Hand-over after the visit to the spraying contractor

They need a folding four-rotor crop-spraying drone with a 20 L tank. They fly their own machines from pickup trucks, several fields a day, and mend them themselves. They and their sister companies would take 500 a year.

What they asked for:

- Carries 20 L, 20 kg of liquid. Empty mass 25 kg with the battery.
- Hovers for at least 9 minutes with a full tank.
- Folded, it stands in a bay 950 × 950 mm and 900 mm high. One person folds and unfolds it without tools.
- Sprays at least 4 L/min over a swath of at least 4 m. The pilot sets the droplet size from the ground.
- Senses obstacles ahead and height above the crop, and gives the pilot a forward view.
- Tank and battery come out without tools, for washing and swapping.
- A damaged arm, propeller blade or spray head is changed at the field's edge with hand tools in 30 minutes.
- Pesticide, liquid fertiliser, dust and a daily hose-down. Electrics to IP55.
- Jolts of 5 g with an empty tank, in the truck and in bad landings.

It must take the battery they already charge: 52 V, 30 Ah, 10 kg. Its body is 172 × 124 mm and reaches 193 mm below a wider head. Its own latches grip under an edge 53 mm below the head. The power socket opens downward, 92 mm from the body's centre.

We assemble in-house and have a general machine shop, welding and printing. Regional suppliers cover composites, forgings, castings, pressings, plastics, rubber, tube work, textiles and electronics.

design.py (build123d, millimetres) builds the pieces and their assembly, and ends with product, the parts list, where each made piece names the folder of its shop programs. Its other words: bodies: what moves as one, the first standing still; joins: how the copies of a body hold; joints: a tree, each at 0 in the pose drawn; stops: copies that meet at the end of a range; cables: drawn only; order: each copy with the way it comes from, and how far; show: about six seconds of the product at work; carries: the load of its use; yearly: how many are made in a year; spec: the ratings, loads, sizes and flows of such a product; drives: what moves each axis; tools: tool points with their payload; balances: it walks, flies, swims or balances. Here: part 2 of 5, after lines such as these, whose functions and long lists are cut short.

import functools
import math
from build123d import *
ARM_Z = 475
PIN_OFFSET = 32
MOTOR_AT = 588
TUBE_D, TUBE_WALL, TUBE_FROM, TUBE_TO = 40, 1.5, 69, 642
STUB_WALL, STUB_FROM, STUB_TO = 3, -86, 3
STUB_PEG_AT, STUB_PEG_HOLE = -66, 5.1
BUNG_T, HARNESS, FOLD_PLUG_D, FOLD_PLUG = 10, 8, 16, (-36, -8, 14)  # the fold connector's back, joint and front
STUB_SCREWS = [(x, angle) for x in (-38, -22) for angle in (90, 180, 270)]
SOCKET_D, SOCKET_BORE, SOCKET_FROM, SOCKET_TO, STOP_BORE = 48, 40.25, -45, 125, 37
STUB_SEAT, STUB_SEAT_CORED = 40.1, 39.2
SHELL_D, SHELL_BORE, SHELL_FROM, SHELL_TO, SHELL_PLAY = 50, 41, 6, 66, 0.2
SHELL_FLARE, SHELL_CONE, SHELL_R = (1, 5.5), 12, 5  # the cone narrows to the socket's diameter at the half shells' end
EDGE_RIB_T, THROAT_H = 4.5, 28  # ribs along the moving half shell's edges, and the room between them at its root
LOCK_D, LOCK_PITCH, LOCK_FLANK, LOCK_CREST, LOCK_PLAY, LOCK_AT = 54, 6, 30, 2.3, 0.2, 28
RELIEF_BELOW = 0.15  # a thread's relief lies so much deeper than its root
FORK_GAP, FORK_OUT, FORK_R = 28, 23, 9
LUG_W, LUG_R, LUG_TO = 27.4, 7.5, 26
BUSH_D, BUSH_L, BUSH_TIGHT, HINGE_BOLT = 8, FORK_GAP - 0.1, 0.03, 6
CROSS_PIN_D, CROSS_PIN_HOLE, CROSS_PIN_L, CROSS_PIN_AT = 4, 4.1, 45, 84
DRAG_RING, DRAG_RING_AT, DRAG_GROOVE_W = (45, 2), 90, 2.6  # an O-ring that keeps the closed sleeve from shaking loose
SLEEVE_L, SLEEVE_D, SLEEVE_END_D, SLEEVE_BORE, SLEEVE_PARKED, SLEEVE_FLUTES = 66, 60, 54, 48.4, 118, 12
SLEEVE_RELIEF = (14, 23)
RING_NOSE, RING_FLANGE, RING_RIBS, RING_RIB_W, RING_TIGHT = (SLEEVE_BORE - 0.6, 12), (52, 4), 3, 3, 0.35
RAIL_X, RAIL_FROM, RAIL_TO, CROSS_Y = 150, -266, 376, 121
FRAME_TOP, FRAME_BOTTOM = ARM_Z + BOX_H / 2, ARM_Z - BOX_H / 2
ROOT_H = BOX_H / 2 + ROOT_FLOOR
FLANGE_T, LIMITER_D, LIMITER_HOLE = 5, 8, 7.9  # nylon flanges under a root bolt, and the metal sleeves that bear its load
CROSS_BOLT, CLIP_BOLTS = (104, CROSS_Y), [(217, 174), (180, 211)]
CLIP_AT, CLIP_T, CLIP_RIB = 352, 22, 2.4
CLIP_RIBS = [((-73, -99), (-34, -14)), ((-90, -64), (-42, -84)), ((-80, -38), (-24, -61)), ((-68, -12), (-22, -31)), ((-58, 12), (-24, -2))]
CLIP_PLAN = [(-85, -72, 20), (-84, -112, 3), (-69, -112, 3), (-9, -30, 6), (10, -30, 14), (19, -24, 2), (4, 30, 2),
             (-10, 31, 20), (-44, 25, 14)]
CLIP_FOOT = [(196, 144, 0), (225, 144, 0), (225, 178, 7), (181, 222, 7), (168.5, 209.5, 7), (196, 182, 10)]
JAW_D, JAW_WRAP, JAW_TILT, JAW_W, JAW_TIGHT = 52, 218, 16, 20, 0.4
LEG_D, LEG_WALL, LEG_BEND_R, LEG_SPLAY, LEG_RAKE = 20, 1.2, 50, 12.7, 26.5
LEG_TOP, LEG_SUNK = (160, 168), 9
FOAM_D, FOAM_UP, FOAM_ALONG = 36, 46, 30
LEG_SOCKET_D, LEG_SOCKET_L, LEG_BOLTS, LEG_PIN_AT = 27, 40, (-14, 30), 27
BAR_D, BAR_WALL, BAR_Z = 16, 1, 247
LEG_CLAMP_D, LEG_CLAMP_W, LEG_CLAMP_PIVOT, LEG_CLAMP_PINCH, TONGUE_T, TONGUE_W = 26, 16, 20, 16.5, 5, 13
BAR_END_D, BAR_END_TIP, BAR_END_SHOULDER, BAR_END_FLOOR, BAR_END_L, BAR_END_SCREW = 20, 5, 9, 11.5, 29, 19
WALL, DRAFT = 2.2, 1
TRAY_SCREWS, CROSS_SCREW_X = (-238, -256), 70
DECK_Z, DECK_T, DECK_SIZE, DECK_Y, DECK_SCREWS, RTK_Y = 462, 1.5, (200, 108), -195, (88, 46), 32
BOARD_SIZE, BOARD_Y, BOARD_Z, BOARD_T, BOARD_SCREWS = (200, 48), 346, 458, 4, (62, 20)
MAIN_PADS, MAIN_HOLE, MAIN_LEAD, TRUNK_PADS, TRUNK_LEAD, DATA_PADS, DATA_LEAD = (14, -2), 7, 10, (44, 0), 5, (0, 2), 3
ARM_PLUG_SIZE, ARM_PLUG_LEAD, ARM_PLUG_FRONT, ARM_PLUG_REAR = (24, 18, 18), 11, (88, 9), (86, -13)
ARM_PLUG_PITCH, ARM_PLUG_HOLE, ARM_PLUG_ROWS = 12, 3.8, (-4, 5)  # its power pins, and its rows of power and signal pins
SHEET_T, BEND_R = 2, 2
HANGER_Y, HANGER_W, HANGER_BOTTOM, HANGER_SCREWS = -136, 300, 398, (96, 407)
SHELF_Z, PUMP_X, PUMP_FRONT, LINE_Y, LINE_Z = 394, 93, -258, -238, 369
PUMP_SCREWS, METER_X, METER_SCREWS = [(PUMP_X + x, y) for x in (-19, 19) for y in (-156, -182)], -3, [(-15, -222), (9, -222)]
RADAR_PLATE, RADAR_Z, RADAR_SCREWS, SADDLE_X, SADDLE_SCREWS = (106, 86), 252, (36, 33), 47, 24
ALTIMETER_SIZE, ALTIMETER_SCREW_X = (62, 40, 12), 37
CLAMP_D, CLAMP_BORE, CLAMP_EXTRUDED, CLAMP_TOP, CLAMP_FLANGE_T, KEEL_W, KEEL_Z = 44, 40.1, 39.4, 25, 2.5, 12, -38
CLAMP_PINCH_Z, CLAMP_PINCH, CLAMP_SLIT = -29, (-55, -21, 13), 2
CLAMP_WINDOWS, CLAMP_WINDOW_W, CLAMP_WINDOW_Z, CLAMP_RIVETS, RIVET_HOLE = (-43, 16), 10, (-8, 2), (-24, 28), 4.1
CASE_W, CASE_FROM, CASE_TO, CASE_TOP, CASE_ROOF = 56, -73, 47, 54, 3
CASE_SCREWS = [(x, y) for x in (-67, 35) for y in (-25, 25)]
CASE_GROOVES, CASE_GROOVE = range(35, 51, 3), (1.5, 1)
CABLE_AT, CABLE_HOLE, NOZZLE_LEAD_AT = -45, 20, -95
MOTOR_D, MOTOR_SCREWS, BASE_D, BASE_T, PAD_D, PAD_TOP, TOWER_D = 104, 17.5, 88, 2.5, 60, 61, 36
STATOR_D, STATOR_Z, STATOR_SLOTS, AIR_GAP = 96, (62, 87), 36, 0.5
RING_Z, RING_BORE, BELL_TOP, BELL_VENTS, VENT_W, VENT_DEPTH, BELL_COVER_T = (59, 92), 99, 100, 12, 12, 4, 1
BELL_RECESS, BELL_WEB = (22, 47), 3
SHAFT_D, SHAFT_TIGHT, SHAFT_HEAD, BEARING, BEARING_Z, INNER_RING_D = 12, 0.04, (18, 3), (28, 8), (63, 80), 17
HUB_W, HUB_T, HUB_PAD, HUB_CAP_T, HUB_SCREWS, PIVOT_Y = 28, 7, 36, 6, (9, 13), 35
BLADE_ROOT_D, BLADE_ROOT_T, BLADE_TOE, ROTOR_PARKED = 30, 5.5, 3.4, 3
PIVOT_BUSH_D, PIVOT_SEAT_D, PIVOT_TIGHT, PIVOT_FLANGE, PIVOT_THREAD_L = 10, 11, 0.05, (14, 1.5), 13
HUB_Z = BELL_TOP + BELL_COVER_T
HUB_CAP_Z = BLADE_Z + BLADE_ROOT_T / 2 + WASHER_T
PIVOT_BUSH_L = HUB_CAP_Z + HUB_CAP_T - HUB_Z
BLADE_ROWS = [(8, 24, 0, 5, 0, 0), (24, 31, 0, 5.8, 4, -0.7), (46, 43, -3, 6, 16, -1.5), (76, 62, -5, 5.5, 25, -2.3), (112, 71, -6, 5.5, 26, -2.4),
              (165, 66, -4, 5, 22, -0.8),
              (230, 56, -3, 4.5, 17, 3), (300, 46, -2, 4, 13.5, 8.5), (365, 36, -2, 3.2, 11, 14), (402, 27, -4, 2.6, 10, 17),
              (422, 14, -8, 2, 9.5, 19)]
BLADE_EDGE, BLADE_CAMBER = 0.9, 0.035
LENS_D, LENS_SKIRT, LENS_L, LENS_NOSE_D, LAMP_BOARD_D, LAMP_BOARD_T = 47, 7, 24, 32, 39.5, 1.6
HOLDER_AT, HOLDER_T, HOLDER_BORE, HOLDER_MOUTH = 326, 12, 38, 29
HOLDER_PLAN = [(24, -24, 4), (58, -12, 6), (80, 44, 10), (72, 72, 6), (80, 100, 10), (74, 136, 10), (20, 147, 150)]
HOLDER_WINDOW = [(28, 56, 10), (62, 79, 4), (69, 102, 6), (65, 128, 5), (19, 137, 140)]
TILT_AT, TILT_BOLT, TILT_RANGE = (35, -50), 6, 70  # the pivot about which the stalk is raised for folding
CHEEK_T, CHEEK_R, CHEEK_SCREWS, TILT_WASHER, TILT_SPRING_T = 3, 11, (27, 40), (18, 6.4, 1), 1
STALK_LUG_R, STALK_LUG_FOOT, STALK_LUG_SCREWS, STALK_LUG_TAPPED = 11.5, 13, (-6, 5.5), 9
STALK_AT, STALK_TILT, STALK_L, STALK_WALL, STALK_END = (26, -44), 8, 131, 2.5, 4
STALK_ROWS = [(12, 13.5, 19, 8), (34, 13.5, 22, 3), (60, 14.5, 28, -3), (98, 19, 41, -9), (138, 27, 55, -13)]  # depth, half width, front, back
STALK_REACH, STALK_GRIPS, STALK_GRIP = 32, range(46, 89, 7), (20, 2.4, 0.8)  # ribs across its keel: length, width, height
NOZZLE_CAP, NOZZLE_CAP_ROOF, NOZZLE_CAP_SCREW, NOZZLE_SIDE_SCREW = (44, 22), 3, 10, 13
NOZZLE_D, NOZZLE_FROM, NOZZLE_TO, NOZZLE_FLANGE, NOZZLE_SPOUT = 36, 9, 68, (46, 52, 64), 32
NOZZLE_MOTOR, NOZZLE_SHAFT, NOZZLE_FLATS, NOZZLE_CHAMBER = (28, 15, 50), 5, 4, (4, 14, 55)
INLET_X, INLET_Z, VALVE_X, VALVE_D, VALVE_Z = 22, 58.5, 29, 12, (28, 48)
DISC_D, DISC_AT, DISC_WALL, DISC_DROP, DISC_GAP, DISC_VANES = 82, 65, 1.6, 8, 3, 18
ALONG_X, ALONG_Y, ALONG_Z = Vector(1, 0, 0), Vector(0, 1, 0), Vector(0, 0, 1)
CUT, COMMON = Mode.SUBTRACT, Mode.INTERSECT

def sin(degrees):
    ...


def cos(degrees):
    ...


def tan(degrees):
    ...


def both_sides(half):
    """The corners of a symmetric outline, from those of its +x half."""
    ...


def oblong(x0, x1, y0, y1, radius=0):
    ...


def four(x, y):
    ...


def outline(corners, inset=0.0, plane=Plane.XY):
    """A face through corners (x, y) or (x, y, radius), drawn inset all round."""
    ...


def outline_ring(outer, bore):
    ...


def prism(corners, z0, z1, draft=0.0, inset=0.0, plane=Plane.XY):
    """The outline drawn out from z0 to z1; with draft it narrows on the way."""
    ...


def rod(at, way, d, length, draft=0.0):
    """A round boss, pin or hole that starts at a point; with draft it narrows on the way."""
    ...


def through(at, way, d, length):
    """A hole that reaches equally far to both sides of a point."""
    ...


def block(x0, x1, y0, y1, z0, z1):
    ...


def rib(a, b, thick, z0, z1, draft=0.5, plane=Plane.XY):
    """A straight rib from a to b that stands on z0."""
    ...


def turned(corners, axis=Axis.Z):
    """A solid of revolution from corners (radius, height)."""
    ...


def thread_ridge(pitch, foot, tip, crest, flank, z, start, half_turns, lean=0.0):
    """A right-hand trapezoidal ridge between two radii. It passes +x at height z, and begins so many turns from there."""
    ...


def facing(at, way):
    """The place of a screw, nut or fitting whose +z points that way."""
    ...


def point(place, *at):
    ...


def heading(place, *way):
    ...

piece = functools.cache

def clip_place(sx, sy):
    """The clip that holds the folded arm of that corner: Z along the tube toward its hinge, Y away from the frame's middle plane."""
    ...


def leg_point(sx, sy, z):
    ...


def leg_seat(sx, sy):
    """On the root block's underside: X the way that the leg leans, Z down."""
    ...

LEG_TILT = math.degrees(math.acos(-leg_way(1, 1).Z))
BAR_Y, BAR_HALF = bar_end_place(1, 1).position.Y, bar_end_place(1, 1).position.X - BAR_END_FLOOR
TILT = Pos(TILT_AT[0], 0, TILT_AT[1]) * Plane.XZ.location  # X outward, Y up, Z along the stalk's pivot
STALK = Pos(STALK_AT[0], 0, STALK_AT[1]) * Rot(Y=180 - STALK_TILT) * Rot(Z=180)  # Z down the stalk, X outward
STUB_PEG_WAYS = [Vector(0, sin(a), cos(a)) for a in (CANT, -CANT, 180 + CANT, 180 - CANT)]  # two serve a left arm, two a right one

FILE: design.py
STUB_SCREW_WAYS = [(x, Vector(0, cos(angle), sin(angle))) for x, angle in STUB_SCREWS]


@piece
def make_arm_stub():
    with BuildPart() as stub:
        with BuildSketch(Plane.YZ.offset(STUB_FROM)):
            Circle(TUBE_D / 2)
            Circle(TUBE_D / 2 - STUB_WALL, mode=CUT)
        extrude(amount=STUB_TO - STUB_FROM)
        add([rod((STUB_PEG_AT, 0, 0), way, STUB_PEG_HOLE, TUBE_D) for way in STUB_PEG_WAYS], mode=CUT)
        add([rod((x, 0, 0), way, 3, TUBE_D) for x, way in STUB_SCREW_WAYS], mode=CUT)  # M3
    return stub.part


@piece
def make_stub_bung():
    """Shuts the stub and grips the fold connector."""
    with BuildPart() as bung:
        extrude(outline_ring(TUBE_D - 2 * STUB_WALL + 1, FOLD_PLUG_D - 1), BUNG_T)
    return bung.part


CLIP_SOLE = Plane(clip_place(1, -1).inverse() * Pos(0, 0, ARM_Z + ROOT_H))  # the root block's face, seen from the clip


def both_ways(corners, half, inset=0.0):
    """An outline drawn out to both sides of a parting at z = 0, with draft."""
    return prism(corners, 0, half, DRAFT, inset).fuse(prism(corners, 0, -half, DRAFT, inset))


@piece
def make_clip_bracket_a(drilled=True):
    half, pockets = CLIP_T / 2, []
    for side, lowest in ((1, -93), (-1, -96)):
        with BuildPart() as lattice:
            add(prism(CLIP_PLAN, side * half, side * 1.5, DRAFT, 3.2))
            add(prism(oblong(-99, -8, lowest, 40), side * half, side * 1.5, DRAFT), mode=COMMON)
            add(rod((0, 0, 0), ALONG_Z * side, JAW_D + 6.4, half + 1, DRAFT), mode=CUT)
            add([rib(a, b, CLIP_RIB, side, side * (half + 1)) for a, b in CLIP_RIBS], mode=CUT)
        pockets += lattice.solids()
    with BuildPart() as bracket:
        add(both_ways(CLIP_PLAN, half))
        add([rod((0, 0, 0), way, JAW_D, half, -0.5) for way in (ALONG_Z, -ALONG_Z)], mode=CUT)
        split(bisect_by=CLIP_SOLE)
        add(pockets, mode=CUT)
        rise = Pos(0, FLANGE_T / CLIP_SOLE.z_dir.Y)
        add(Solid.make_loft([outline(CLIP_FOOT, 0.1, CLIP_SOLE).outer_wire(), outline(CLIP_FOOT, 0, CLIP_SOLE).moved(rise).outer_wire()],
                            ruled=True).split(Plane.XY, Keep.BOTTOM))
        if drilled:
            add([through(CLIP_SOLE.from_local_coords((x, y, 0)), CLIP_SOLE.z_dir, LIMITER_HOLE, 2 * FLANGE_T) for x, y in CLIP_BOLTS], mode=CUT)
    return bracket.part


@piece
def make_clip_bracket_b(drilled=True):
    with BuildPart() as bracket:
        add(make_clip_bracket_a(drilled).mirror(Plane.YZ))
    return bracket.part


@piece
def make_clip_jaw():
    """A rubber C that the folded tube snaps into, backed by the bracket up to its lips and drawn as tight as it is empty; it opens toward +x."""
    mouth, bore = (360 - JAW_WRAP) / 2, TUBE_D - JAW_TIGHT
    with BuildPart() as jaw:
        with BuildSketch(Plane.XY.offset(-JAW_W / 2)):
            SlotArc(Edge.make_circle((JAW_D + bore) / 4, start_angle=mouth, end_angle=360 - mouth), (JAW_D - bore) / 2)
        extrude(amount=JAW_W)
    return jaw.part


# ---------------------------------------------------------------- folding joint
SHELL_LEAN = 0.6  # the half shells meet on a plane that leans this much, for draft


def shell_gap(side):
    """All that lies on that side of the half shells' joint, which is rounded at their roots and tips."""
    lean = lambda x: -(x - (SHELL_FROM + SHELL_TO) / 2) * tan(SHELL_LEAN)
    x0, x1, beyond = (SHELL_FROM - SHELL_PLAY, SHELL_TO, SHELL_TO + 2) if side > 0 else (SHELL_FROM, SHELL_TO + SHELL_PLAY, SHELL_FROM - 2)
    return prism([(x0, 30), (x0, lean(x0), SHELL_R), (x1, lean(x1), SHELL_R), (x1, -30), (beyond, -30), (beyond, 30)], -30, 30)


def fork_gap(start=10, reach=60):
    return prism(oblong(-50, 20, -FORK_GAP / 2, FORK_GAP / 2), start, reach, -0.5, plane=Plane((0, 0, 0), x_dir=ALONG_X, z_dir=ALONG_Y))


SHELL_SEAT = [(SHELL_D / 2, SHELL_TO - SHELL_CONE), (SOCKET_D / 2, SHELL_TO)]  # the cone on both half shells
FORK_PLAN = [(-30, 10), (SHELL_FROM - SHELL_PLAY, 10), (SHELL_FROM - SHELL_PLAY, 23), (FORK_R, 26, 5), (FORK_R, PIN_OFFSET + FORK_R, 8.9),
             (-2.7, PIN_OFFSET + FORK_R, 8.9), (-30, 23.5)]


@piece
def make_hinge_socket(drilled=True):
    """The fixed half: a socket that is bored and bonded onto the stub, with a fork and a threaded half shell."""
    outer = SOCKET_D / 2
    with BuildPart() as fork:
        add(both_ways(FORK_PLAN, FORK_OUT))
        add(fork_gap(), mode=CUT)
        for side in (-1, 1):
            add(rod((0, PIN_OFFSET, side * FORK_OUT), ALONG_Z * -side, HINGE_BOLT - 0.2, FORK_OUT - 10, DRAFT / 2), mode=CUT)  # drilled, then reamed
            for pocket in ([(-27.5, 8), (-17, 8), (-17, 29, 1), (-27.5, 22, 1)],
                           [(-14.5, 8), (2.8, 8), (2.8, 23.6, 1), (6.4, 26, 0.6), (6.4, 29.5, 0.6), (3, 26.6, 3), (-5.5, 26.6, 3), (-6, 35.6, 1),
                            (-14.5, 30.2, 1)]):
                add(prism(pocket, side * FORK_OUT, side * (FORK_GAP / 2 + 3.5), DRAFT), mode=CUT)
    with BuildPart() as socket:
        add(turned([(0, SOCKET_FROM), (outer - 0.6, SOCKET_FROM), (outer, SOCKET_FROM + 0.6), (outer, SHELL_FLARE[0]),
                    (SHELL_D / 2, SHELL_FLARE[1]), *SHELL_SEAT, (0, SHELL_TO)], Axis.X))
        add([ridge.moved(Pos(LOCK_AT, 0, 0) * Rot(Y=90))
             for ridge in thread_ridge(LOCK_PITCH, SHELL_D / 2 - 0.5, LOCK_D / 2, LOCK_CREST, LOCK_FLANK, 0, 0.25, 6)])
        add([shell_gap(1), fork_gap(outer + 0.1)], mode=CUT)
        add(fork.part)
        add(socket_bores(), mode=CUT)
        if drilled:
            seat = STUB_SEAT / 2
            add(turned([(0, SOCKET_FROM), (seat + 0.6, SOCKET_FROM), (seat, SOCKET_FROM + 0.6), (seat, STUB_TO), (0, STUB_TO)], Axis.X), mode=CUT)
            add([rod((x, 0, 0), way, 3.4, outer + 1) for x, way in STUB_SCREW_WAYS], mode=CUT)
            add(through((0, PIN_OFFSET, 0), ALONG_Z, HINGE_BOLT + 0.1, 60), mode=CUT)
    return socket.part


def socket_bores():
    return [rod((STUB_TO, 0, 0), -ALONG_X, STUB_SEAT_CORED, STUB_TO - SOCKET_FROM, -0.5),
            rod((STUB_TO, 0, 0), ALONG_X, STOP_BORE, SHELL_FROM - SHELL_PLAY - STUB_TO),
            rod((SHELL_FROM - SHELL_PLAY, 0, 0), ALONG_X, SHELL_BORE, SHELL_TO - SHELL_FROM + SHELL_PLAY, -0.5)]


def knuckle_bores():
    """The half shell keeps its wall under the cone, and two edge ribs rise along it into the tube's stop. They are."""
    root, bore, throat = SHELL_TO + SHELL_PLAY, SHELL_BORE / 2, THROAT_H / 2
    with BuildPart() as trough:
        add(turned([(0, SHELL_FROM), (bore + 0.5, SHELL_FROM), (bore, SHELL_TO - SHELL_CONE), (bore - (SHELL_D - SOCKET_D) / 2, root), (0, root)], Axis.X))
        for side in (-1, 1):
            ramp = [(SHELL_FROM, side * (bore + 1)), (root, side * throat), (root, side * SHELL_D), (SHELL_FROM, side * SHELL_D)]
            add(prism(ramp, -bore - 2, bore + 2, plane=Plane.XZ) & prism(oblong(-60, EDGE_RIB_T, -60, 60), root, SHELL_FROM, 0.5, plane=Plane.YZ), mode=CUT)
    return [rod((TUBE_FROM, 0, 0), ALONG_X, SOCKET_BORE, SOCKET_TO - TUBE_FROM, -0.5),
            rod((root, 0, 0), ALONG_X, STOP_BORE, TUBE_FROM - root, -0.5) & prism(oblong(-bore, bore, -throat, throat), root, TUBE_FROM, -0.5, plane=Plane.YZ),
            trough.part]


@piece
def make_hinge_knuckle(drilled=True):
    """The moving half: a socket for the arm tube, and the matching half shell with its lug."""
    outer, top, bottom = SOCKET_D / 2, PIN_OFFSET + LUG_R, PIN_OFFSET - LUG_R
    groove = (DRAG_RING_AT - DRAG_GROOVE_W / 2, DRAG_RING_AT + DRAG_GROOVE_W / 2)
    with BuildPart() as lug:
        add(both_ways([(-LUG_R, bottom, 7.4), (SHELL_FROM + 0.2, bottom), (SHELL_FROM + 0.2, 17), (LUG_TO, 17), (LUG_TO, 31, 2), (2, top, 7.4),
                       (-LUG_R, top, 7.4)], LUG_W / 2))
        for side in (-1, 1):
            add(prism([(10.6, 15), (LUG_TO - 5, 15), (LUG_TO - 5, 28.4, 1), (7.6, 33.5, 1), (7.6, 28, 2), (10.6, 25, 2)], side * LUG_W / 2, side * 2,
                      DRAFT), mode=CUT)
    with BuildPart() as knuckle:
        add(turned([(0, SHELL_FROM), (SHELL_D / 2, SHELL_FROM), *SHELL_SEAT, (outer, SOCKET_TO - 3), (outer - 1.5, SOCKET_TO), (0, SOCKET_TO)], Axis.X))
        add(turned(oblong(DRAG_RING[0] / 2, outer + 1, *groove), Axis.X), mode=CUT)
        add(shell_gap(-1), mode=CUT)
        add(lug.part)
        add(knuckle_bores(), mode=CUT)
        add([rod((0, PIN_OFFSET, 0), way, BUSH_D - 0.8, LUG_W, -DRAFT / 2) for way in (ALONG_Z, -ALONG_Z)], mode=CUT)  # drilled, then reamed
        if drilled:
            add([through((0, PIN_OFFSET, 0), ALONG_Z, BUSH_D, 60), through((CROSS_PIN_AT, 0, 0), ALONG_Z, CROSS_PIN_HOLE, 60)], mode=CUT)
    return knuckle.part


@piece
def make_hinge_bush():
    outer, bore, half = (BUSH_D + BUSH_TIGHT) / 2, HINGE_BOLT / 2 + 0.05, BUSH_L / 2
    with BuildPart() as bush:
        add(turned([(bore, -half), (outer - 0.4, -half), (outer, -half + 0.4), (outer, half - 0.4), (outer - 0.4, half), (bore, half)]))
    return bush.part


SLEEVE_MOUTH = SHELL_D + 2 * LOCK_PLAY
SLEEVE_SEAT = [(d / 2, SHELL_TO - LOCK_AT - SHELL_CONE * (d - SOCKET_D) / (SHELL_D - SOCKET_D)) for d in (SLEEVE_MOUTH, SLEEVE_BORE)]


@piece
def make_lock_sleeve(threaded=True):
    """Built mouth down. It screws onto the socket's 54 x 6 thread until its cone wedges the two half shells together."""
    mouth, bore, root, grip = SLEEVE_MOUTH / 2, SLEEVE_BORE / 2, LOCK_D / 2 + LOCK_PLAY, 40
    with BuildPart() as sleeve:
        add(turned([(0, 0), (SLEEVE_D / 2, 0), (SLEEVE_D / 2 - 0.5, SLEEVE_RELIEF[1]), (SLEEVE_D / 2 - 1.9, grip, 30),
                    (SLEEVE_END_D / 2, SLEEVE_L, 1.5), (0, SLEEVE_L)]))
        flute = prism(oblong(SLEEVE_D / 2 - 2.6, SLEEVE_D / 2 + 0.8, -3, 3, 1.1), 0, grip - 6, 1.5 * DRAFT)
        add([flute.rotate(Axis.Z, k * 360 / SLEEVE_FLUTES) for k in range(SLEEVE_FLUTES)])
        add(turned([(0, 0), (mouth - 0.15, 0), *((r - 0.45, z) for r, z in SLEEVE_SEAT), (bore - 0.15, SLEEVE_L - 0.8), (bore + 0.6, SLEEVE_L),
                    (0, SLEEVE_L)]), mode=CUT)
        if threaded:
            add(turned([(0, 0), (mouth + 1, 0), (mouth, 1), *SLEEVE_SEAT, (bore, SLEEVE_L), (0, SLEEVE_L)]), mode=CUT)
            add(turned(oblong(mouth - 1, root + RELIEF_BELOW, *SLEEVE_RELIEF)), mode=CUT)
            for groove in thread_ridge(LOCK_PITCH, mouth - 0.5, root, LOCK_CREST + LOCK_PLAY, LOCK_FLANK, 0, -0.6, 7):
                add(groove, mode=CUT)
    return sleeve.part


@piece
def make_parking_ring():
    """The unscrewed sleeve is pushed onto the three ribs of its nose, and stays there."""
    (nose_d, nose_l), (flange_d, flange_t), crest = RING_NOSE, RING_FLANGE, SLEEVE_BORE / 2 + RING_TIGHT
    ramp = [(-nose_l + 2, nose_d / 2 - 1), (-5, crest), (0, crest + 0.05), (0, nose_d / 2 - 1)]
    with BuildPart() as ring:
        add(turned([(TUBE_D / 2, -nose_l), (nose_d / 2 - 0.8, -nose_l), (nose_d / 2, 0), (flange_d / 2, 0), (flange_d / 2, flange_t, 1),
                    (TUBE_D / 2, flange_t)], Axis.X))
        add([prism(ramp, -RING_RIB_W / 2, RING_RIB_W / 2).rotate(Axis.X, k * 360 / RING_RIBS) for k in range(RING_RIBS)])
    return ring.part


@piece
def make_arm_tube():
    with BuildPart() as tube:
        with BuildSketch(Plane.YZ.offset(TUBE_FROM)):
            Circle(TUBE_D / 2)
            Circle(TUBE_D / 2 - TUBE_WALL, mode=CUT)
        extrude(amount=TUBE_TO - TUBE_FROM)
        add([through((CROSS_PIN_AT, 0, 0), way, CROSS_PIN_HOLE, 60) for way in STUB_PEG_WAYS[:2]], mode=CUT)
        add([rod((MOTOR_AT + CABLE_AT, 0, 0), ALONG_Z, CABLE_HOLE, 30), rod((MOTOR_AT + NOZZLE_LEAD_AT, 0, 0), -ALONG_Z, NOZZLE_LEAD[2], 30)], mode=CUT)
        add([through((MOTOR_AT + x, 0, 0), ALONG_Y, RIVET_HOLE, 60) for x in CLAMP_RIVETS], mode=CUT)  # they set the rotor's axis upright
    return tube.part


# ---------------------------------------------------------------- landing gear
LEG_BEND = 90 + LEG_RAKE
SKID_Z = FOAM_D / 2
LEG_CORNER_BACK = LEG_BEND_R * tan(LEG_BEND / 2)
LEG_STRAIGHT = (leg_point(1, 1, SKID_Z) - leg_point(1, 1, ARM_Z - ROOT_H)).length - LEG_SUNK - LEG_CORNER_BACK
SKID_HALF = leg_point(1, 1, SKID_Z).Y - LEG_CORNER_BACK


def hoop_place(sx):
    """The hoop lies in its XY plane: X along the skid, Y up the legs."""
    return Plane((leg_point(sx, 1, SKID_Z).X, 0, SKID_Z), x_dir=ALONG_Y * sx, z_dir=(sx * cos(LEG_SPLAY), 0, sin(LEG_SPLAY))).location


def hoop_path(along, up):
    """One end of the hoop's centre line: a length of skid, the bend and a length of leg."""
    rim = lambda angle: Vector(SKID_HALF + LEG_BEND_R * sin(angle), LEG_BEND_R * (1 - cos(angle)))
    return [Edge.make_line((SKID_HALF - along, 0), rim(0)), Edge.make_three_point_arc(rim(0), rim(LEG_BEND / 2), rim(LEG_BEND)),
            Edge.make_line(rim(LEG_BEND), rim(LEG_BEND) + Vector(cos(LEG_BEND), sin(LEG_BEND)) * up)]


def swept_tube(path, outer, bore):
    path = Wire(path)
    return Solid.sweep(outline_ring(outer, bore).moved(Plane(path.position_at(0), z_dir=path.tangent_at(0)).location), path)


LEG_PIN = Rot(Y=LEG_TILT) * Pos(0, 0, LEG_PIN_AT)  # in the leg socket
HOOP_HOLES = [(hoop_place(1).inverse() * leg_seat(1, sy) * LEG_PIN) for sy in (-1, 1)]


@piece
def make_leg_hoop():
    half = hoop_path(2 * SKID_HALF, LEG_STRAIGHT)
    with BuildPart() as hoop:
        add(swept_tube([*(e.mirror(Plane.YZ) for e in half[:0:-1]), *half], LEG_D, LEG_D - 2 * LEG_WALL))
        add([through(at.position, heading(at, 1, 0, 0), 4.2, 30) for at in HOOP_HOLES], mode=CUT)
    return hoop.part


@piece
def make_foam_sleeve():
    with BuildPart() as foam:
        add(swept_tube(hoop_path(FOAM_ALONG, FOAM_UP), FOAM_D, LEG_D - 0.6))  # drawn as tight as it is before fitting
    return foam.part


SOCKET_SEAT = Rot(Y=-LEG_TILT)  # the root block's face, seen from the leg socket


@piece
def make_leg_socket(drilled=True):
    """Built about the leg's axis; the flange leans."""
    back, half = LEG_BOLTS
    flange = [(back - 8, -half - 8, 7), (back + 7, -half - 8, 7), (21, -12, 8), (21, 12, 8), (back + 7, half + 8, 7), (back - 8, half + 8, 7)]
    seat, rise = Plane(SOCKET_SEAT), FLANGE_T / cos(LEG_TILT)
    with BuildPart() as socket:
        add(rod((0, 0, LEG_SOCKET_L), -ALONG_Z, LEG_SOCKET_D - 0.6, LEG_SOCKET_L + 10, -DRAFT))
        for side in (-1, 1):  # gussets
            add(Solid.make_loft([outline(oblong(-w, w, side * 11, side * reach), plane=Plane.XY.offset(z)).outer_wire()
                                 for z, w, reach in ((-3, 1.7, 23), (24, 1.3, 13.6))], ruled=True))
        split(bisect_by=seat)
        loft([outline(flange, plane=seat), outline(flange, 0.2, seat).moved(Pos(0, 0, rise))], ruled=True)
        add(rod((0, 0, LEG_SUNK), ALONG_Z, LEG_D + 0.25, LEG_SOCKET_L - LEG_SUNK, -0.5), mode=CUT)
        add(rod((0, 0, LEG_SUNK), -ALONG_Z, LEG_D - 2, 20, -0.5), mode=CUT)
        if drilled:
            add(through((0, 0, LEG_PIN_AT), ALONG_X, 4.2, 40), mode=CUT)
            add([through(point(SOCKET_SEAT, back, side * half, 0), seat.z_dir, LIMITER_HOLE, 2 * FLANGE_T + 1) for side in (-1, 1)], mode=CUT)
    return socket.part


@piece
def make_leg_clamp(drilled=True):
    """A slit ring round the leg, with a clevis for the crossbar."""
    half, ear = LEG_CLAMP_W / 2, 3.4
    with BuildPart() as clamp:
        add([rod((0, 0, 0), way, LEG_CLAMP_D, half, DRAFT) for way in (ALONG_Z, -ALONG_Z)])
        for side in (-1, 1):
            add(both_ways(oblong(10, LEG_CLAMP_PIVOT + 6, side * (TONGUE_T / 2 + 0.02), side * (TONGUE_T / 2 + ear), 1), half - 1.5))
            add(both_ways(oblong(side * 0.6, side * 3.7, 10, LEG_CLAMP_PINCH + 4, 1), half - 3))
        add(prism(oblong(-0.6, 0.6, 8, 16), 0, half, -0.5), mode=CUT)
        add(prism(oblong(-0.6, 0.6, 8, 16), 0, -half, -0.5), mode=CUT)
        add(through((0, 0, 0), ALONG_Z, LEG_D, 20), mode=CUT)
        if drilled:
            add([through((LEG_CLAMP_PIVOT, 0, 0), ALONG_Y, 4.2, 20), through((0, LEG_CLAMP_PINCH, 0), ALONG_X, 3.2, 10)], mode=CUT)
    return clamp.part


@piece
def make_bar_end():
    """A socket on the crossbar, with a tongue for the leg clamp."""
    outer, bore = BAR_END_D / 2, BAR_D / 2 + 0.05
    with BuildPart() as end:
        add(turned([(0, -BAR_END_TIP), (TONGUE_W / 2, -BAR_END_TIP), (TONGUE_W / 2, BAR_END_SHOULDER), (outer, BAR_END_SHOULDER),
                    (outer, BAR_END_L - 0.5), (outer - 0.5, BAR_END_L),
                    (bore + 0.3, BAR_END_L), (bore, BAR_END_L - 0.3), (bore, BAR_END_FLOOR), (0, BAR_END_FLOOR)]))
        add([block(-outer, outer, *sorted((side * TONGUE_T / 2, side * outer)), -10, BAR_END_SHOULDER) for side in (-1, 1)], mode=CUT)
        add([through((0, 0, 0), ALONG_Y, 4.2, 20), through((0, 0, BAR_END_SCREW), ALONG_Y, 3.2, 30)], mode=CUT)
    return end.part


BAR_SCREW_X = BAR_HALF - (BAR_END_SCREW - BAR_END_FLOOR)


@piece
def make_crossbar():
    with BuildPart() as bar:
        with BuildSketch(Plane.YZ):
            Circle(BAR_D / 2)
            Circle(BAR_D / 2 - BAR_WALL, mode=CUT)
        extrude(amount=BAR_HALF, both=True)
        add([through((side * BAR_SCREW_X, 0, 0), ALONG_Y, 3.2, 20) for side in (-1, 1)], mode=CUT)
    return bar.part


# ---------------------------------------------------------------- sheet metal
def angle_piece(wall, flange, way):
    """A bent sheet: the wall stands on XZ and is SHEET_T thick toward +y, the flange lies on XY and runs toward +y.
    way is +1 if the wall rises from the flange, -1 if it hangs. Both outlines start where the bend ends."""
    reach, (x0, x1) = BEND_R + SHEET_T, sorted(c[0] for c in flange if c[1] == BEND_R + SHEET_T)
    bend = Solid.revolve(outline(oblong(x0, x1, 0, way * SHEET_T), plane=Plane.XZ.offset(-reach)), -way * 90, Axis((0, reach, way * reach), ALONG_X))
    return [prism(wall, 0, -SHEET_T, plane=Plane.XZ), prism(flange, 0, way * SHEET_T), bend]


BENT = BEND_R + SHEET_T
HANGER_TOP = FRAME_BOTTOM - WALL
HANGER_WALL = both_sides([(HANGER_W / 2, HANGER_BOTTOM - HANGER_TOP, 4), (HANGER_W / 2, -29, 4), (106, -29, 3), (106, -12, 3), (84, -12, 2),
                          (84, -BENT, 0)])
HANGER_FLANGE = both_sides([(84, BENT, 0), (84, 24, 4)])
HANGER_WINDOWS = [oblong(side * 66, side * 92, -30, -23, 2) for side in (-1, 1)]


@piece
def make_hanger():
    """Hangs from the front cross member."""
    with BuildPart() as hanger:
        add(angle_piece(HANGER_WALL, HANGER_FLANGE, -1))
        add([prism(window, 1, -3, plane=Plane.XZ) for window in HANGER_WINDOWS], mode=CUT)
        add([through((side * CROSS_SCREW_X, -CROSS_Y - HANGER_Y, 0), ALONG_Z, 4.5, 6) for side in (-1, 1)], mode=CUT)
        add([through((side * HANGER_SCREWS[0], 0, HANGER_SCREWS[1] - HANGER_TOP), ALONG_Y, 4.5, 6) for side in (-1, 1)], mode=CUT)
    return hanger.part


SHELF_PLACE = Pos(0, HANGER_Y, SHELF_Z) * Rot(Z=180)
SHELF_WALL = [(-144, BENT, 0), (40, BENT, 0), (40, BENT + 2.5, 0), (106, BENT + 2.5, 3), (106, 21, 4), (-144, 21, 4)]
SHELF_FLANGE = [(-144, BENT, 0), (40, BENT, 0), (40, 12, 0), (25, 26, 6), (25, 108, 5), (-19, 108, 5), (-19, 30, 6), (-48, 30, 6), (-48, 56, 5),
                (-144, 56, 5)]
SHELF_HOLES = [(-x, HANGER_Y - y, d) for spots, d in ((PUMP_SCREWS, 4.5), (METER_SCREWS, 3.4)) for x, y in spots]


@piece
def make_pump_shelf():
    with BuildPart() as shelf:
        add(angle_piece(SHELF_WALL, SHELF_FLANGE, 1))
        add([through((x, y, 0), ALONG_Z, d, 6) for x, y, d in SHELF_HOLES], mode=CUT)
        add([through((side * HANGER_SCREWS[0], 0, HANGER_SCREWS[1] - SHELF_Z), ALONG_Y, 4.5, 6) for side in (-1, 1)], mode=CUT)
    return shelf.part


RADAR_BOTTOM = RADAR_Z - RADAR_PLATE[1] / 2 - 2
RADAR_PLACE = Pos(0, -BAR_Y - BAR_D / 2, RADAR_BOTTOM) * Rot(Z=180)
RADAR_WALL = both_sides([(RADAR_PLATE[0] / 2, BENT, 0), (RADAR_PLATE[0] / 2, RADAR_PLATE[1], 7)])
RADAR_FLANGE = both_sides([(RADAR_PLATE[0] / 2, BENT, 0), (RADAR_PLATE[0] / 2, 16, 4), (44, 18, 2), (44, 36, 5)])
RADAR_HOLES = [*((x, RADAR_Z - RADAR_BOTTOM + z) for x, z in four(*RADAR_SCREWS)),
               *((x, BAR_Z - RADAR_BOTTOM + z) for x, z in four(SADDLE_X, SADDLE_SCREWS))]
ALTIMETER_Y = 27


@piece
def make_radar_bracket():
    with BuildPart() as bracket:
        add(angle_piece(RADAR_WALL, RADAR_FLANGE, 1))
        add([through((x, 0, z), ALONG_Y, 3.4, 6) for x, z in RADAR_HOLES], mode=CUT)
        add([through((side * ALTIMETER_SCREW_X, ALTIMETER_Y, 0), ALONG_Z, 3.4, 6) for side in (-1, 1)], mode=CUT)
    return bracket.part


SADDLE_W, SADDLE_CROWN = 10, 12
SADDLE_PLAN = both_sides([(SADDLE_SCREWS + 5, -BAR_D / 2 + 0.4, 1), (SADDLE_SCREWS + 5, 0, 2), (16, 0, 4), (7, SADDLE_CROWN, 6)])


def saddle_section():
    with BuildSketch() as section:
        add(outline(SADDLE_PLAN))
        with Locations((0, -BAR_D / 2)):
            SlotCenterToCenter(BAR_D, BAR_D, rotation=90, mode=CUT)
    return section.sketch


@piece
def make_radar_saddle():
    """Squeezes the crossbar against the radar bracket."""
    with BuildPart() as saddle:
        extrude(saddle_section(), SADDLE_W / 2, both=True)
        add([through((side * SADDLE_SCREWS, -4, 0), ALONG_Y, 3, 12) for side in (-1, 1)], mode=CUT)  # M3
        add(rod((0, 0, 0), ALONG_Y, 3, SADDLE_CROWN), mode=CUT)  # M3, for the screw that holds the radar's aim
    return saddle.part


@piece
def make_deck():
    with BuildPart() as deck:
        with BuildSketch():
            RectangleRounded(*DECK_SIZE, 8)
            with Locations(*four(*DECK_SCREWS)):
                Circle(1.7, mode=CUT)
            with Locations(*four(34, 20)):
                SlotOverall(26, 7, rotation=90, mode=CUT)
        extrude(amount=DECK_T)
    return deck.part


# ---------------------------------------------------------------- drive unit, about the motor's axis
def clamp_section(bore):
    """The extruded clamp in (y, z): a ring between a flange and a keel."""
    half, under = CASE_W / 2, CLAMP_TOP - CLAMP_FLANGE_T
    with BuildSketch() as section:
        Circle(CLAMP_D / 2)
        add(outline(both_sides([(CABLE_HOLE / 2 + 1.5, 12), (CABLE_HOLE / 2 + 1.5, under, 1.5), (half, under), (half, CLAMP_TOP)])))
        add(outline(both_sides([(KEEL_W / 2, -18), (KEEL_W / 2, KEEL_Z, 1)])))
        Circle(bore / 2, mode=CUT)
    return section.sketch


@piece
def make_tube_clamp():
    """Slit from end to end and pinched on the tube; four rivets place it along and about the tube."""
    bore, (low, high) = CLAMP_BORE / 2, CLAMP_WINDOW_Z
    with BuildPart() as clamp:
        extrude(clamp_section(CLAMP_BORE).moved(Plane.YZ.offset(CASE_FROM).location), CASE_TO - CASE_FROM)
        add(turned([(0, CASE_FROM), (bore + 0.8, CASE_FROM), (bore - 0.2, CASE_FROM + 1), (0, CASE_FROM + 1)], Axis.X), mode=CUT)
        add([rod((x, y, CLAMP_TOP), -ALONG_Z, 3.2, 4) for x, y in CASE_SCREWS], mode=CUT)
        add(rod((CABLE_AT, 0, 0), ALONG_Z, CABLE_HOLE, CLAMP_TOP), mode=CUT)
        for x in CLAMP_PINCH:
            add([rod((x, 0, CLAMP_PINCH_Z), -ALONG_Y, 4.3, KEEL_W), rod((x, 0, CLAMP_PINCH_Z), ALONG_Y, 4, KEEL_W)], mode=CUT)  # M4 beyond the slit
        with BuildSketch(Plane.XZ):
            with Locations(*((x, CLAMP_PINCH_Z) for x in CHEEK_SCREWS)):
                Circle(4.3 / 2)
            with Locations(*((x, 0) for x in CLAMP_RIVETS)):
                Circle(RIVET_HOLE / 2)
            with Locations(*((x, (low + high) / 2) for x in CLAMP_WINDOWS)):
                SlotCenterToCenter(high - low, CLAMP_WINDOW_W, rotation=90)
        extrude(amount=CLAMP_D, both=True, mode=CUT)
        add(block(CASE_FROM, CASE_TO, -CLAMP_SLIT / 2, CLAMP_SLIT / 2, KEEL_Z, 0), mode=CUT)
    return clamp.part


CASE_PLAN = [(CASE_FROM, -CASE_W / 2, 3), (CASE_TO - 7, -CASE_W / 2, 4), (CASE_TO, -CASE_W / 2 + 4, 3), (CASE_TO, CASE_W / 2 - 4, 3),
             (CASE_TO - 7, CASE_W / 2, 4), (CASE_FROM, CASE_W / 2, 3)]
CASE_POCKET = [(-70, -21, 4), (-63, -21, 2), (-59, -25, 5), (27, -25, 5), (31, -21, 2), (44, -21, 4),
               (44, 21, 4), (31, 21, 2), (27, 25, 5), (-59, 25, 5), (-63, 21, 2), (-70, 21, 4)]

PHASE_HOLE = (-25, 0, 8)


@piece
def make_controller_case():
    roof = CASE_TOP - CASE_ROOF
    with BuildPart() as case:
        add(prism(CASE_PLAN, CLAMP_TOP, CASE_TOP))
        add(prism(CASE_POCKET, CLAMP_TOP, roof), mode=CUT)
        for side in (-1, 1):  # cooling grooves
            add([block(CASE_FROM - 1, CASE_TO + 1, *sorted((side * (CASE_W / 2 - CASE_GROOVE[1]), side * CASE_W)), z, z + CASE_GROOVE[0])
                 for z in CASE_GROOVES], mode=CUT)
        add([rod((x, y, roof), ALONG_Z, d, CASE_ROOF) for x, y, d in [*((x, y, 4.3) for x, y in four(MOTOR_SCREWS, MOTOR_SCREWS)), PHASE_HOLE]],
            mode=CUT)
        for x, y in CASE_SCREWS:  # M3
            add(turned([(0, 0), (1.5, 0), (1.5, 7), (1.25, 7), (1.25, 9), (0, 9.75)]).moved(Pos(x, y, CLAMP_TOP)), mode=CUT)
    return case.part


BASE_WINDOWS = (6, 36.5, 10)  # count, radius, diameter
SEAT_R = BEARING[0] / 2 - 0.01  # N7 for a 6001 bearing
BASE_BORE = [(SEAT_R, CASE_TOP), (SEAT_R, BEARING_Z[0] + BEARING[1]), (SEAT_R - 2, BEARING_Z[0] + BEARING[1]), (SEAT_R - 2, BEARING_Z[1]),
             (SEAT_R, BEARING_Z[1])]
TOWER_TOP = BEARING_Z[1] + BEARING[1]


@piece
def make_stator_base():
    with BuildPart() as base:
        add(turned([(SEAT_R, TOWER_TOP - 0.5), (SEAT_R + 0.5, TOWER_TOP), (TOWER_D / 2 - 0.5, TOWER_TOP), (TOWER_D / 2, TOWER_TOP - 0.5),
                    (TOWER_D / 2, STATOR_Z[0]), (TOWER_D / 2 + 2, STATOR_Z[0]),
                    (TOWER_D / 2 + 2, PAD_TOP), (PAD_D / 2, PAD_TOP), (PAD_D / 2, CASE_TOP + BASE_T), (BASE_D / 2, CASE_TOP + BASE_T),
                    (BASE_D / 2, CASE_TOP), (SEAT_R + 0.5, CASE_TOP), (SEAT_R, CASE_TOP + 0.5), *BASE_BORE[1:]]))
        with Locations((0, 0, CASE_TOP)):
            with Locations(*four(MOTOR_SCREWS, MOTOR_SCREWS)):
                Cylinder(2, 16, mode=CUT)  # M4
            with Locations(PHASE_HOLE[:2]):
                Cylinder(PHASE_HOLE[2] / 2, 16, mode=CUT)
            with PolarLocations(BASE_WINDOWS[1], BASE_WINDOWS[0], 30):
                Cylinder(BASE_WINDOWS[2] / 2, 16, mode=CUT)
    return base.part


@piece
def make_stator():
    low, high = STATOR_Z
    with BuildPart() as stator:
        with BuildSketch(Plane.XY.offset(low)):
            Circle(STATOR_D / 2)
            Circle(TOWER_D / 2 + 0.03, mode=CUT)
            with PolarLocations(STATOR_D / 2, STATOR_SLOTS):
                Rectangle(4, 1.6, mode=CUT)
            with PolarLocations(26, 4, 45):
                Circle(5, mode=CUT)
        extrude(amount=high - low)
        add(turned(oblong(34, 45.5, low - 3.5, high + 3.5, 3)))  # windings
    return stator.part


@piece
def make_magnet_ring():
    inner = STATOR_D / 2 + AIR_GAP
    with BuildPart() as ring:
        add(turned([(MOTOR_D / 2, RING_Z[0], 0.8), (MOTOR_D / 2, RING_Z[1]), (RING_BORE / 2, RING_Z[1]), (RING_BORE / 2, STATOR_Z[1] + 1),
                    (inner, STATOR_Z[1] + 1), (inner, STATOR_Z[0] - 1), (RING_BORE / 2, STATOR_Z[0] - 1), (RING_BORE / 2, RING_Z[0])]))
    return ring.part


HUB_SPOTS = four(*HUB_SCREWS)
VENT_FROM = 33


@piece
def make_bell():
    under, spigot = TOWER_TOP + 1, RING_BORE / 2 - 0.03
    with BuildPart() as bell:
        add(turned([(SHAFT_D / 2, TOWER_TOP), (INNER_RING_D / 2, TOWER_TOP), (INNER_RING_D / 2, under), (spigot - 0.5, under), (spigot, under + 0.5),
                    (spigot, RING_Z[1]), (MOTOR_D / 2, RING_Z[1]), (MOTOR_D / 2, BELL_TOP), (SHAFT_D / 2, BELL_TOP)]))
        add(turned(oblong(*BELL_RECESS, under, BELL_TOP - BELL_WEB)), mode=CUT)
        with BuildSketch(Plane.XY.offset(BELL_TOP)):
            with PolarLocations(VENT_FROM + 15, BELL_VENTS):
                SlotCenterToCenter(30, VENT_W)
        extrude(amount=-VENT_DEPTH, mode=CUT)
        add([rod((x, y, under), ALONG_Z, 4, 12) for x, y in HUB_SPOTS], mode=CUT)  # M4
    return bell.part


@piece
def make_bell_cover():
    with BuildPart() as cover:
        with BuildSketch():
            Circle(MOTOR_D / 2)
            Circle(SHAFT_HEAD[0] / 2 + 0.15, mode=CUT)
            with Locations(*HUB_SPOTS):
                Circle(2.25, mode=CUT)
        extrude(amount=BELL_COVER_T)
    return cover.part


SHAFT_END = BEARING_Z[0] + 0.2


@piece
def make_motor_shaft():
    r, tight, (head_d, head_t) = SHAFT_D / 2, SHAFT_TIGHT / 2, SHAFT_HEAD
    with BuildPart() as shaft:
        add(turned([(0, SHAFT_END), (r - 0.5, SHAFT_END), (r, SHAFT_END + 0.5), (r, TOWER_TOP), (r + tight, TOWER_TOP + 0.5), (r + tight, BELL_TOP),
                    (head_d / 2, BELL_TOP), (head_d / 2, BELL_TOP + head_t - 0.5),
                    (head_d / 2 - 0.5, BELL_TOP + head_t), (0, BELL_TOP + head_t)]))
        add(turned([(0, 0), (2.5, 0), (2.5, 10), (2.1, 10), (2.1, 13), (0, 14.26)]).moved(Pos(0, 0, SHAFT_END)), mode=CUT)  # M5
    return shaft.part


SPACER_D, SPACER_BORE, SPACER_L = INNER_RING_D - 1, SHAFT_D + 0.1, BEARING_Z[1] - BEARING_Z[0] - BEARING[1]


@piece
def make_bearing_spacer():
    """Between the inner rings, so that the shaft's screw doesn't pull through the balls."""
    with BuildPart() as spacer:
        extrude(outline_ring(SPACER_D, SPACER_BORE), SPACER_L)
    return spacer.part


HUB_PLAN = oblong(-HUB_W / 2, HUB_W / 2, -PIVOT_Y - 10, PIVOT_Y + 10, 10)
HUB_PAD_PLAN = oblong(-HUB_W / 2, HUB_W / 2, -HUB_PAD / 2, HUB_PAD / 2)
HUB_PAD_POCKET = oblong(-HUB_W / 2 + 3, HUB_W / 2 - 3, -8, 8, 3.5)


@piece
def make_hub():
    with BuildPart() as hub:
        add(prism(HUB_PLAN, HUB_Z, HUB_Z + HUB_T))
        add(prism(HUB_PAD_PLAN, HUB_Z, HUB_CAP_Z))
        add(prism(HUB_PAD_POCKET, HUB_CAP_Z, HUB_Z + 5), mode=CUT)
        add(rod((0, 0, HUB_Z), ALONG_Z, SHAFT_HEAD[0] + 0.1, SHAFT_HEAD[1] - 0.5), mode=CUT)  # centres on the shaft's head
        add([rod((x, y, HUB_Z), ALONG_Z, 4.3, 30) for x, y in HUB_SPOTS], mode=CUT)
        add([rod((0, side * PIVOT_Y, HUB_Z), ALONG_Z, d, depth) for side in (-1, 1)
             for d, depth in ((PIVOT_SEAT_D, HUB_T), (PIVOT_FLANGE[0] + 1, PIVOT_FLANGE[1]))], mode=CUT)
    return hub.part


@piece
def make_hub_cap():
    with BuildPart() as cap:
        with BuildSketch():
            add(outline(HUB_PLAN))
            SlotOverall(18, 8, mode=CUT)
            with Locations(*HUB_SPOTS):
                Circle(2.25, mode=CUT)
            with Locations((0, PIVOT_Y), (0, -PIVOT_Y)):
                Circle(PIVOT_BUSH_D / 2, mode=CUT)
        extrude(amount=HUB_CAP_T)
    return cap.part


PIVOT_RUN, PIVOT_SEAT = PIVOT_BUSH_D / 2 - 0.03, (PIVOT_SEAT_D + PIVOT_TIGHT) / 2
PIVOT_BUSH = [(PIVOT_RUN - 0.4, PIVOT_BUSH_L), (PIVOT_RUN, PIVOT_BUSH_L - 0.4), (PIVOT_RUN, HUB_T - 0.2), (PIVOT_SEAT, HUB_T - 0.8),
              (PIVOT_SEAT, PIVOT_FLANGE[1]), (PIVOT_FLANGE[0] / 2, PIVOT_FLANGE[1]), (PIVOT_FLANGE[0] / 2, 0.1)]


@piece
def make_pivot_bush():
    """Its knurl is pressed into the hub from below and its end stands in the cap, so it bears the blade's pull in double shear.
    The blade bolt is torqued onto its end; the blade's friction comes from the disc springs alone."""
    with BuildPart() as bush:
        add(turned([*PIVOT_BUSH, (2.5, 0.1), (2.5, PIVOT_BUSH_L - PIVOT_THREAD_L), (3, PIVOT_BUSH_L - PIVOT_THREAD_L), (3, PIVOT_BUSH_L)]))  # M6
    return bush.part


def blade_line(row, offset):
    """Points from leading to trailing edge: on the camber line (0), the back (+1) or the face (-1)."""
    x, chord, middle, thick, pitch, droop = row
    points = []
    for u in (0, 0.04, 0.14, 0.32, 0.55, 0.78, 1):
        full = math.sqrt(u) * (1 - u) / 0.385
        along, up = chord * (0.5 - u), BLADE_CAMBER * chord * 4 * u * (1 - u) * min(pitch / 16,
                                                                                    1) + offset * (BLADE_EDGE + (thick - BLADE_EDGE) * full) / 2
        points.append(Vector(x, middle + along * cos(pitch), along * sin(pitch) + up - droop))
    return points


BLADE_STEPS = [0, 0.07, 0.18, 0.36, 0.57, 0.79, 1]


def blade_section(row):
    back, face = blade_line(row, 1), blade_line(row, -1)
    spline = lambda points: Edge.make_spline(points, parameters=BLADE_STEPS)
    return Face(Wire([spline(back), Edge.make_line(back[-1], face[-1]), spline(face), Edge.make_line(face[0], back[0])]))


@piece
def make_blade_ccw():
    """The pivot is the origin; the blade runs toward +x and leads toward +y."""
    with BuildPart() as blade:
        loft([blade_section(row) for row in BLADE_ROWS])
        add([rod((0, 0, 0), way, BLADE_ROOT_D, BLADE_ROOT_T / 2, DRAFT) for way in (ALONG_Z, -ALONG_Z)])
        add(through((0, 0, 0), ALONG_Z, PIVOT_BUSH_D + 0.15, 20), mode=CUT)
    return blade.part


@piece
def make_blade_cw():
    with BuildPart() as blade:
        add(make_blade_ccw().mirror(Plane.XZ))
    return blade.part


@piece
def make_blade_holder():
    """Firm closed-cell EVA foam, 150 kg/m3: its jaws close behind the tube, and its loop keeps the folded blades together."""
    with BuildPart() as holder:
        with BuildSketch():
            add(outline(both_sides(HOLDER_PLAN)))
            add(outline(both_sides(HOLDER_WINDOW)), mode=CUT)
            Circle(HOLDER_BORE / 2, mode=CUT)
            add(outline(both_sides([(HOLDER_MOUTH / 2, 0), (HOLDER_MOUTH / 2, -19), (HOLDER_MOUTH / 2 + 6, -28)])), mode=CUT)
        extrude(amount=HOLDER_T)
    return holder.part


LENS_TAB = oblong(-8, 8, -LENS_D / 2 - 13, -LENS_D / 2 + 2.5, 5)


def lens_body(inset):
    """Built from the tube's end outward, along z."""
    r, nose = LENS_D / 2 - inset, LENS_NOSE_D / 2 - inset
    return turned([(0, -LENS_SKIRT), (r, -LENS_SKIRT), (r - 0.25, 5.5 - inset, 3.3 - inset), (nose + 1, 7 - inset, 1 + inset),
                   (nose, LENS_L - LENS_SKIRT - inset, 6 - inset), (0, LENS_L - LENS_SKIRT - inset)])


@piece
def make_lamp_lens():
    wall, seat = 2.2, LAMP_BOARD_T
    with BuildPart() as lens:
        add(lens_body(0))
        add(prism(LENS_TAB, -LENS_SKIRT, 2, 2 * DRAFT))
        add(prism(oblong(-8, 8, -LENS_D / 2 - 13, -LENS_D / 2 + 1.5, 5), -LENS_SKIRT, 0, 2 * DRAFT, 2), mode=CUT)
        add([rib((LENS_NOSE_D / 2 - 1, 0), (LENS_NOSE_D / 2 + 3.5, 0), 2, 5, 12, 2).rotate(Axis.Z, 45 * k) for k in range(8)])
        bore, nose = TUBE_D / 2 + 0.1, LENS_NOSE_D / 2 - wall
        add(turned([(0, -LENS_SKIRT), (bore + 0.1, -LENS_SKIRT), (bore, seat), (bore - 2, seat), (bore - 2.1, 3.6, 0.8), (nose + 1, 4.8, 2),
                    (nose, LENS_L - LENS_SKIRT - wall, 3.8), (0, LENS_L - LENS_SKIRT - wall)]), mode=CUT)
    return lens.part


@piece
def make_lamp_board():
    with BuildPart() as board:
        Cylinder(LAMP_BOARD_D / 2, LAMP_BOARD_T, align=(Align.CENTER, Align.CENTER, Align.MIN))
    return board.part


ARM_PLUG_PLACES = [*(Pos(side * ARM_PLUG_FRONT[0], ARM_PLUG_FRONT[1]) * Rot(Z=side * 90) for side in (-1, 1)),
                   *(Pos(side * ARM_PLUG_REAR[0], ARM_PLUG_REAR[1]) for side in (-1, 1))]


@piece
def make_power_board():
    with BuildPart() as board:
        with BuildSketch():
            RectangleRounded(*BOARD_SIZE, 3)
            with Locations(*four(*BOARD_SCREWS)):
                Circle(1.6, mode=CUT)
            with Locations(*((side * MAIN_PADS[0], MAIN_PADS[1]) for side in (-1, 1))):
                Circle(MAIN_HOLE / 2, mode=CUT)
            with Locations(*ARM_PLUG_PLACES):
                with Locations(*((side * ARM_PLUG_PITCH / 2, ARM_PLUG_ROWS[0]) for side in (-1, 1))):
                    Circle(ARM_PLUG_HOLE / 2, mode=CUT)
        extrude(amount=BOARD_T)
    return board.part


# ---------------------------------------------------------------- nozzle, about its own axis, z down
NOZZLE_SEAT = Pos(STALK_REACH, 0, STALK_L) * Rot(Y=DRAFT)
STALK_SEAT = Plane(STALK.inverse() * TILT * Pos(0, -STALK_LUG_FOOT, 0) * Rot(X=90))  # the lug's foot; its z points down
STALK_LUG_T, CHEEK_OUT = KEEL_W - 2 * TILT_WASHER[2], KEEL_W / 2 + CHEEK_T
CHEEK_SPOTS = [(x - TILT_AT[0], CLAMP_PINCH_Z - TILT_AT[1]) for x in CHEEK_SCREWS]


@piece
def make_stalk_cheek():
    """One of the two plates on the clamp's keel that the stalk pivots between."""
    (back, level), top = CHEEK_SPOTS[0], CHEEK_SPOTS[0][1] + 6
    with BuildPart() as cheek:
        with BuildSketch():
            add(outline([(CHEEK_R, -CHEEK_R, CHEEK_R - 0.1), (CHEEK_R, top, 3), (back - 6, top, 3), (back - 6, level - 6, 10),
                         (-CHEEK_R, -CHEEK_R, CHEEK_R - 1)]))
            Circle(TILT_BOLT / 2 + 0.1, mode=CUT)
            with Locations(*CHEEK_SPOTS):
                Circle(4.3 / 2, mode=CUT)
        extrude(amount=CHEEK_T)
    return cheek.part


def stalk_lug_section():
    """Its heel meets the keel when the stalk hangs, its toe when the stalk is raised."""
    keel = KEEL_Z - TILT_AT[1]
    toe = [tuple(Vector(x, keel).rotate(Axis.Z, -TILT_RANGE))[:2] for x in (CASE_TO - TILT_AT[0] - 0.5, 6)]
    with BuildSketch() as section:
        add(outline([(-11, -STALK_LUG_FOOT), (11, -STALK_LUG_FOOT), *toe, (0, 0), (-6, keel), (-14, keel, 1)]))
        Circle(STALK_LUG_R)
    return section.sketch


@piece
def make_stalk_lug():
    depth = STALK_LUG_TAPPED
    with BuildPart() as lug:
        extrude(stalk_lug_section(), STALK_LUG_T / 2, both=True)
        add(through((0, 0, 0), ALONG_Z, TILT_BOLT + 0.1, STALK_LUG_T), mode=CUT)
        for x in STALK_LUG_SCREWS:  # M4
            add(turned([(0, 0), (2, 0), (2, depth), (1.65, depth), (1.65, depth + 1.6), (0, depth + 2.6)])
                .moved(facing((x, -STALK_LUG_FOOT, 0), ALONG_Y)), mode=CUT)
    return lug.part


def stalk_body(inset):
    """A keeled channel that is open toward the hinge."""
    def section(half, front, back):
        side = [(-back - 2 * inset, half + 0.1 * inset), (front - 0.3 * half, half - 0.05 * (front + back), 3)]
        return [*((x, -y, *r) for x, y, *r in side), (front, 0, 4), *reversed(side)]

    body = Solid.make_loft([outline(section(*row), inset, Plane.XY.offset(depth)).outer_wire() for depth, *row in STALK_ROWS])
    end = STALK_END * inset / STALK_WALL
    floor = Plane(point(NOZZLE_SEAT, 0, 0, -end), z_dir=heading(NOZZLE_SEAT, 0, 0, -1))
    return body.split(Plane(STALK_SEAT.origin + STALK_SEAT.z_dir * end, z_dir=STALK_SEAT.z_dir)).split(floor)


CAP_SPOTS = [(0, side * NOZZLE_CAP_SCREW) for side in (-1, 1)]
NOZZLE_LEAD = (-9, 0, 6)
HOSE_WINDOW = oblong(-4.3, 4.3, 96, 122, 4)  # in the keel
NOZZLE_ROOF_HOLES = [*((x, y, 4.3) for x, y in CAP_SPOTS), NOZZLE_LEAD]


@piece
def make_nozzle_stalk(drilled=True):
    length, width, height = STALK_GRIP
    with BuildPart() as grips:
        add([rib((-length / 2, depth), (length / 2, depth), width + 1, 12, 45, DRAFT, Plane.YZ) for depth in STALK_GRIPS])
        add(stalk_body(0).moved(Pos(height, 0, 0)), mode=COMMON)
    with BuildPart() as stalk:
        add([stalk_body(0), grips.part])
        add(stalk_body(STALK_WALL), mode=CUT)
        add(prism(HOSE_WINDOW, STALK_REACH, 2 * STALK_REACH, -DRAFT, plane=Plane.YZ), mode=CUT)
        if drilled:
            add([through(STALK_SEAT.from_local_coords((x, 0)), STALK_SEAT.z_dir, 4.3, 2 * STALK_END + 1) for x in STALK_LUG_SCREWS], mode=CUT)
            add([through(point(NOZZLE_SEAT, x, y, 0), heading(NOZZLE_SEAT, 0, 0, 1), d, 2 * STALK_END + 2) for x, y, d in NOZZLE_ROOF_HOLES],
                mode=CUT)
    return stalk.part


SIDE_SCREW_WAYS = [Vector(cos(a), sin(a), 0) for a in (40, 140, 220, 320)]


@piece
def make_nozzle_cap():
    (outer, length), bore = NOZZLE_CAP, NOZZLE_D / 2 + 0.05
    with BuildPart() as cap:
        add(turned([(0, 0), (outer / 2 - 2, 0), (outer / 2, 2), (outer / 2, length - 1), (outer / 2 - 1, length), (bore + 0.4, length),
                    (bore, length - 0.4), (bore, NOZZLE_FROM), (bore - 2, NOZZLE_FROM),
                    (bore - 2, NOZZLE_CAP_ROOF), (0, NOZZLE_CAP_ROOF)]))
        add([rod((x, y, 0), ALONG_Z, d, NOZZLE_CAP_ROOF) for x, y, d in NOZZLE_ROOF_HOLES], mode=CUT)
        add([rod((0, 0, NOZZLE_SIDE_SCREW), way, 3.2, outer) for way in SIDE_SCREW_WAYS], mode=CUT)
    return cap.part


SEAL_SEAT = (9, 2)  # for a 5 x 9 x 2 rotary lip seal


@piece
def make_nozzle_housing():
    (flange_d, flange_top, flange_end), (motor_d, _, motor_end), (tube_r, chamber_r, chamber_top) = NOZZLE_FLANGE, NOZZLE_MOTOR, NOZZLE_CHAMBER
    r, shaft = NOZZLE_D / 2, NOZZLE_SHAFT / 2 + 0.2
    with BuildPart() as housing:
        add(turned([(motor_d / 2 + 0.45, NOZZLE_FROM), (r - 0.5, NOZZLE_FROM), (r, NOZZLE_FROM + 0.5), (r, flange_top),
                    (flange_d / 2 - 1, flange_top), (flange_d / 2, flange_top + 1), (flange_d / 2, flange_end - 1),
                    (flange_d / 2 - 1, flange_end), (NOZZLE_SPOUT / 2, flange_end), (NOZZLE_SPOUT / 2, NOZZLE_TO), (shaft, NOZZLE_TO),
                    (shaft, motor_end + SEAL_SEAT[1]), (SEAL_SEAT[0] / 2, motor_end + SEAL_SEAT[1]),
                    (SEAL_SEAT[0] / 2, motor_end), (motor_d / 2 + 0.05, motor_end), (motor_d / 2 + 0.05, NOZZLE_FROM + 0.4)]))
        add(turned(oblong(tube_r, chamber_r, chamber_top, NOZZLE_TO)), mode=CUT)  # the ring chamber round the shaft's tube
        add(block(INLET_X, flange_d, -10, 10, flange_top, flange_end), mode=CUT)  # the flat that the inlet's O-ring seals on
        add(rod((chamber_r - 2, 0, INLET_Z), ALONG_X, 6, 14), mode=CUT)  # M6
        add([rod(Vector(0, 0, NOZZLE_SIDE_SCREW), way, 3, r + 1) for way in SIDE_SCREW_WAYS], mode=CUT)  # M3
    return housing.part


DISC_MOUTH = NOZZLE_SPOUT / 2 + 1.5
DISC_WELL = NOZZLE_TO + 3


def disc_line(lower):
    """The top faces of the cover and of the disc, from the mouth to the rim."""
    return [(DISC_MOUTH + 2, DISC_AT + lower), (DISC_D / 2 - 9, DISC_AT + 2.5 + lower, 20), (DISC_D / 2, DISC_AT + DISC_DROP + lower)]


@piece
def make_disc_cover():
    with BuildPart() as cover:
        add(turned([*disc_line(0), *reversed(disc_line(DISC_WALL))]))
    return cover.part
